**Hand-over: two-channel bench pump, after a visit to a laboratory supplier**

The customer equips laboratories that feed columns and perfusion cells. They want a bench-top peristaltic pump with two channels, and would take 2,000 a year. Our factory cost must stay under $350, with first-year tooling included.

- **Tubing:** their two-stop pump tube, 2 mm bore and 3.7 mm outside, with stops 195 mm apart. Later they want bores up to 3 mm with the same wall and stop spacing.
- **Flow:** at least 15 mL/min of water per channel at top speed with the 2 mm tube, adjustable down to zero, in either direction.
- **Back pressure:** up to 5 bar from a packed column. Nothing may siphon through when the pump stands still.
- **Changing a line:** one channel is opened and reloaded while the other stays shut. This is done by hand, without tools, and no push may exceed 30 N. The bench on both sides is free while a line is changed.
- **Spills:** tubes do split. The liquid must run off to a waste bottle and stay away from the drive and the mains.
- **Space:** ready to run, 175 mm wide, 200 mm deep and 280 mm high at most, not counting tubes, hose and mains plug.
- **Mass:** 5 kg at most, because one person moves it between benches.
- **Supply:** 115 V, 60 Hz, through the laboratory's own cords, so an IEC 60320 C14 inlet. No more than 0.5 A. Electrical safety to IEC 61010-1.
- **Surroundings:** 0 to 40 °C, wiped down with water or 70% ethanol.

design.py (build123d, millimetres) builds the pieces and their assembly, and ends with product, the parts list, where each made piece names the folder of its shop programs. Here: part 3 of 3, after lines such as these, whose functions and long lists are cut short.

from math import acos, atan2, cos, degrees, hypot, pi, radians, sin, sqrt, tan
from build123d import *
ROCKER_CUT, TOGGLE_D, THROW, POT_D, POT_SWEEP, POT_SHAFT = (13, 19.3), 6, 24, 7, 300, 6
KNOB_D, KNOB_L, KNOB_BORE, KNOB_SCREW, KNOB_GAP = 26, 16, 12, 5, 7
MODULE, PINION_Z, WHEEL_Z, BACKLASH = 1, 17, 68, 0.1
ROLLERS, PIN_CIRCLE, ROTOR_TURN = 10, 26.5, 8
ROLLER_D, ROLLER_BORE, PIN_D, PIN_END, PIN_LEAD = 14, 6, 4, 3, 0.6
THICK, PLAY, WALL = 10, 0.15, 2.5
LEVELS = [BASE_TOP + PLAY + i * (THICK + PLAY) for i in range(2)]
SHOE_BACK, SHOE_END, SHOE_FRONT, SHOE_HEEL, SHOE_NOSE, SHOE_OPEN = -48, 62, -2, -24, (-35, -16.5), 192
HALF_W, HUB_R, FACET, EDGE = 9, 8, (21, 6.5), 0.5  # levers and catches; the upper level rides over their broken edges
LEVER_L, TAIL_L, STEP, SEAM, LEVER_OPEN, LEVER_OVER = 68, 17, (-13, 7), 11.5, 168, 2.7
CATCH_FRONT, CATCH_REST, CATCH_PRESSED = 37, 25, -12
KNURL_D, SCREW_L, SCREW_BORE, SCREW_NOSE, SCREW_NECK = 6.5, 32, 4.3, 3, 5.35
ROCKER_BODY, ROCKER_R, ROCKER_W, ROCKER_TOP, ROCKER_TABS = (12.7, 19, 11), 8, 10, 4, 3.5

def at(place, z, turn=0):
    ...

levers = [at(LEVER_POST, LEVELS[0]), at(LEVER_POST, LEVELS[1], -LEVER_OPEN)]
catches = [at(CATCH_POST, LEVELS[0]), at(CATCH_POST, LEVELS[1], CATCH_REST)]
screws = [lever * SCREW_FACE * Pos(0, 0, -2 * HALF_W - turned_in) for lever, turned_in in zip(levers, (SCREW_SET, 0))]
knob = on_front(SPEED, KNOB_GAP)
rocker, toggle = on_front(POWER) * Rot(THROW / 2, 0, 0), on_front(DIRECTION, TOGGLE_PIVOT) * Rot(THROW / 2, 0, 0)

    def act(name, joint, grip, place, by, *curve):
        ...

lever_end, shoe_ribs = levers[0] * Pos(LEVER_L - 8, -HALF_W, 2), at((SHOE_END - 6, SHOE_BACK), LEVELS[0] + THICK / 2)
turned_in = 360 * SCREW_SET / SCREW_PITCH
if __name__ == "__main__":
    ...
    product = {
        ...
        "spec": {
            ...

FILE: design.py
            "acts": [
                act("press the catch", "lower catch", "White catch-1", catches[0] * Pos(-HALF_W, CATCH_FRONT - 6, 2),
                    ["Lower catch spring-1", ["White catch-1", "White lever-1"], "friction under the plunger spring's load"], [0, 15], [-8, 16], [-9, 4], [CATCH_PRESSED, 4]),
                # Once the catch is pressed, the plunger spring throws the lever 5 degrees open; the hand takes it from there
                act("swing the lever open", "lower lever", "White lever-1", levers[0] * Pos(LEVER_L - 8, HALF_W, THICK / 2),
                    ["Lower catch spring-1", ["White lever-1", "Post-2"]], [-5, 0.3], [-25, 0.1], [-55, -0.9], [-85, 0.1], [-LEVER_OPEN, 0.1]),
                act("swing the shoe out", "upper shoe", "Black shoe-1", Pos(0, 0, THICK + PLAY) * shoe_ribs, [["Black shoe-1", "Post-1"]], [0, 0.2], [90, 0.2]),
                {"act": "stretch a tube between the holders", "mate": "two-stop pump tube", "from": 0, "to": 10, "hold": "Right holder-1",
                 "by": ["the tube's stretch"], "curve": [[0, 0], [10, 3]], "source": "worked"},
                act("close the shoe", "lower shoe", "White shoe-1", at((SHOE_HEEL + 4, SHOE_BACK), LEVELS[0] + THICK / 2),
                    [["White shoe-1", "Pump tube-1"], ["White shoe-1", "Post-1"]], [90, 0.1], [13, 0.1], [3, 1.5], [0.3, 18], [0, 36]),
                act("spring clamp", "lower lever", "White lever-1", lever_end, ["Lower plunger spring-1", "Lower catch spring-1", ["White catch-1", "White lever-1"]],
                    [-LEVER_OPEN, 0.1], [-85, 0.1], [-55, 1.1], [-25, 0.3], [-4.5, 0.5], [-3, 13], [0, 19]),
                act("set the pressure", "lower screw", "Pressure screw-1", screws[0] * Pos(0, 0, SCREW_L - 5),
                    ["Lower plunger spring-1", ["Pressure screw-1", "White lever-1"]], [-turned_in, 20], [0, 35], [turned_in, 49]),
                act("flick the power switch", "power", "Power rocker-1", rocker * Pos(0, 5, ROCKER_TOP),
                    ["Rocker spring-1", ["Rocker plunger-1", "Contact blade-1"]], [0, 18], [10.5, 12], [13.5, 2], [THROW, -5]),  # N mm
                act("flick the direction switch", "direction", "Switch lever-1", toggle * Pos(0, 0, 15),
                    ["the bought switch's spring"], [0, 2], [8, 3], [12, 0], [20, -2], [THROW, 0]),
                act("set the speed", "speed", "Knob-1", knob * Pos(0, 0, KNOB_L / 2), ["wiper and grease"], [-POT_SWEEP / 2, 10], [POT_SWEEP / 2, 10]),
            ],
        },
        "show": [{"move": {"upper lever": LEVER_OPEN}, "seconds": 1.5}, {"move": {"power": THROW, "speed": 90}, "seconds": 0.5},
                 {"move": {"motor": 720 * WHEEL_Z / PINION_Z, **{f"roller {i}": 720 * (2 * PIN_CIRCLE / ROLLER_D + 1) for i in range(1, ROLLERS + 1)}}, "seconds": 4, "steady": True}],
    }
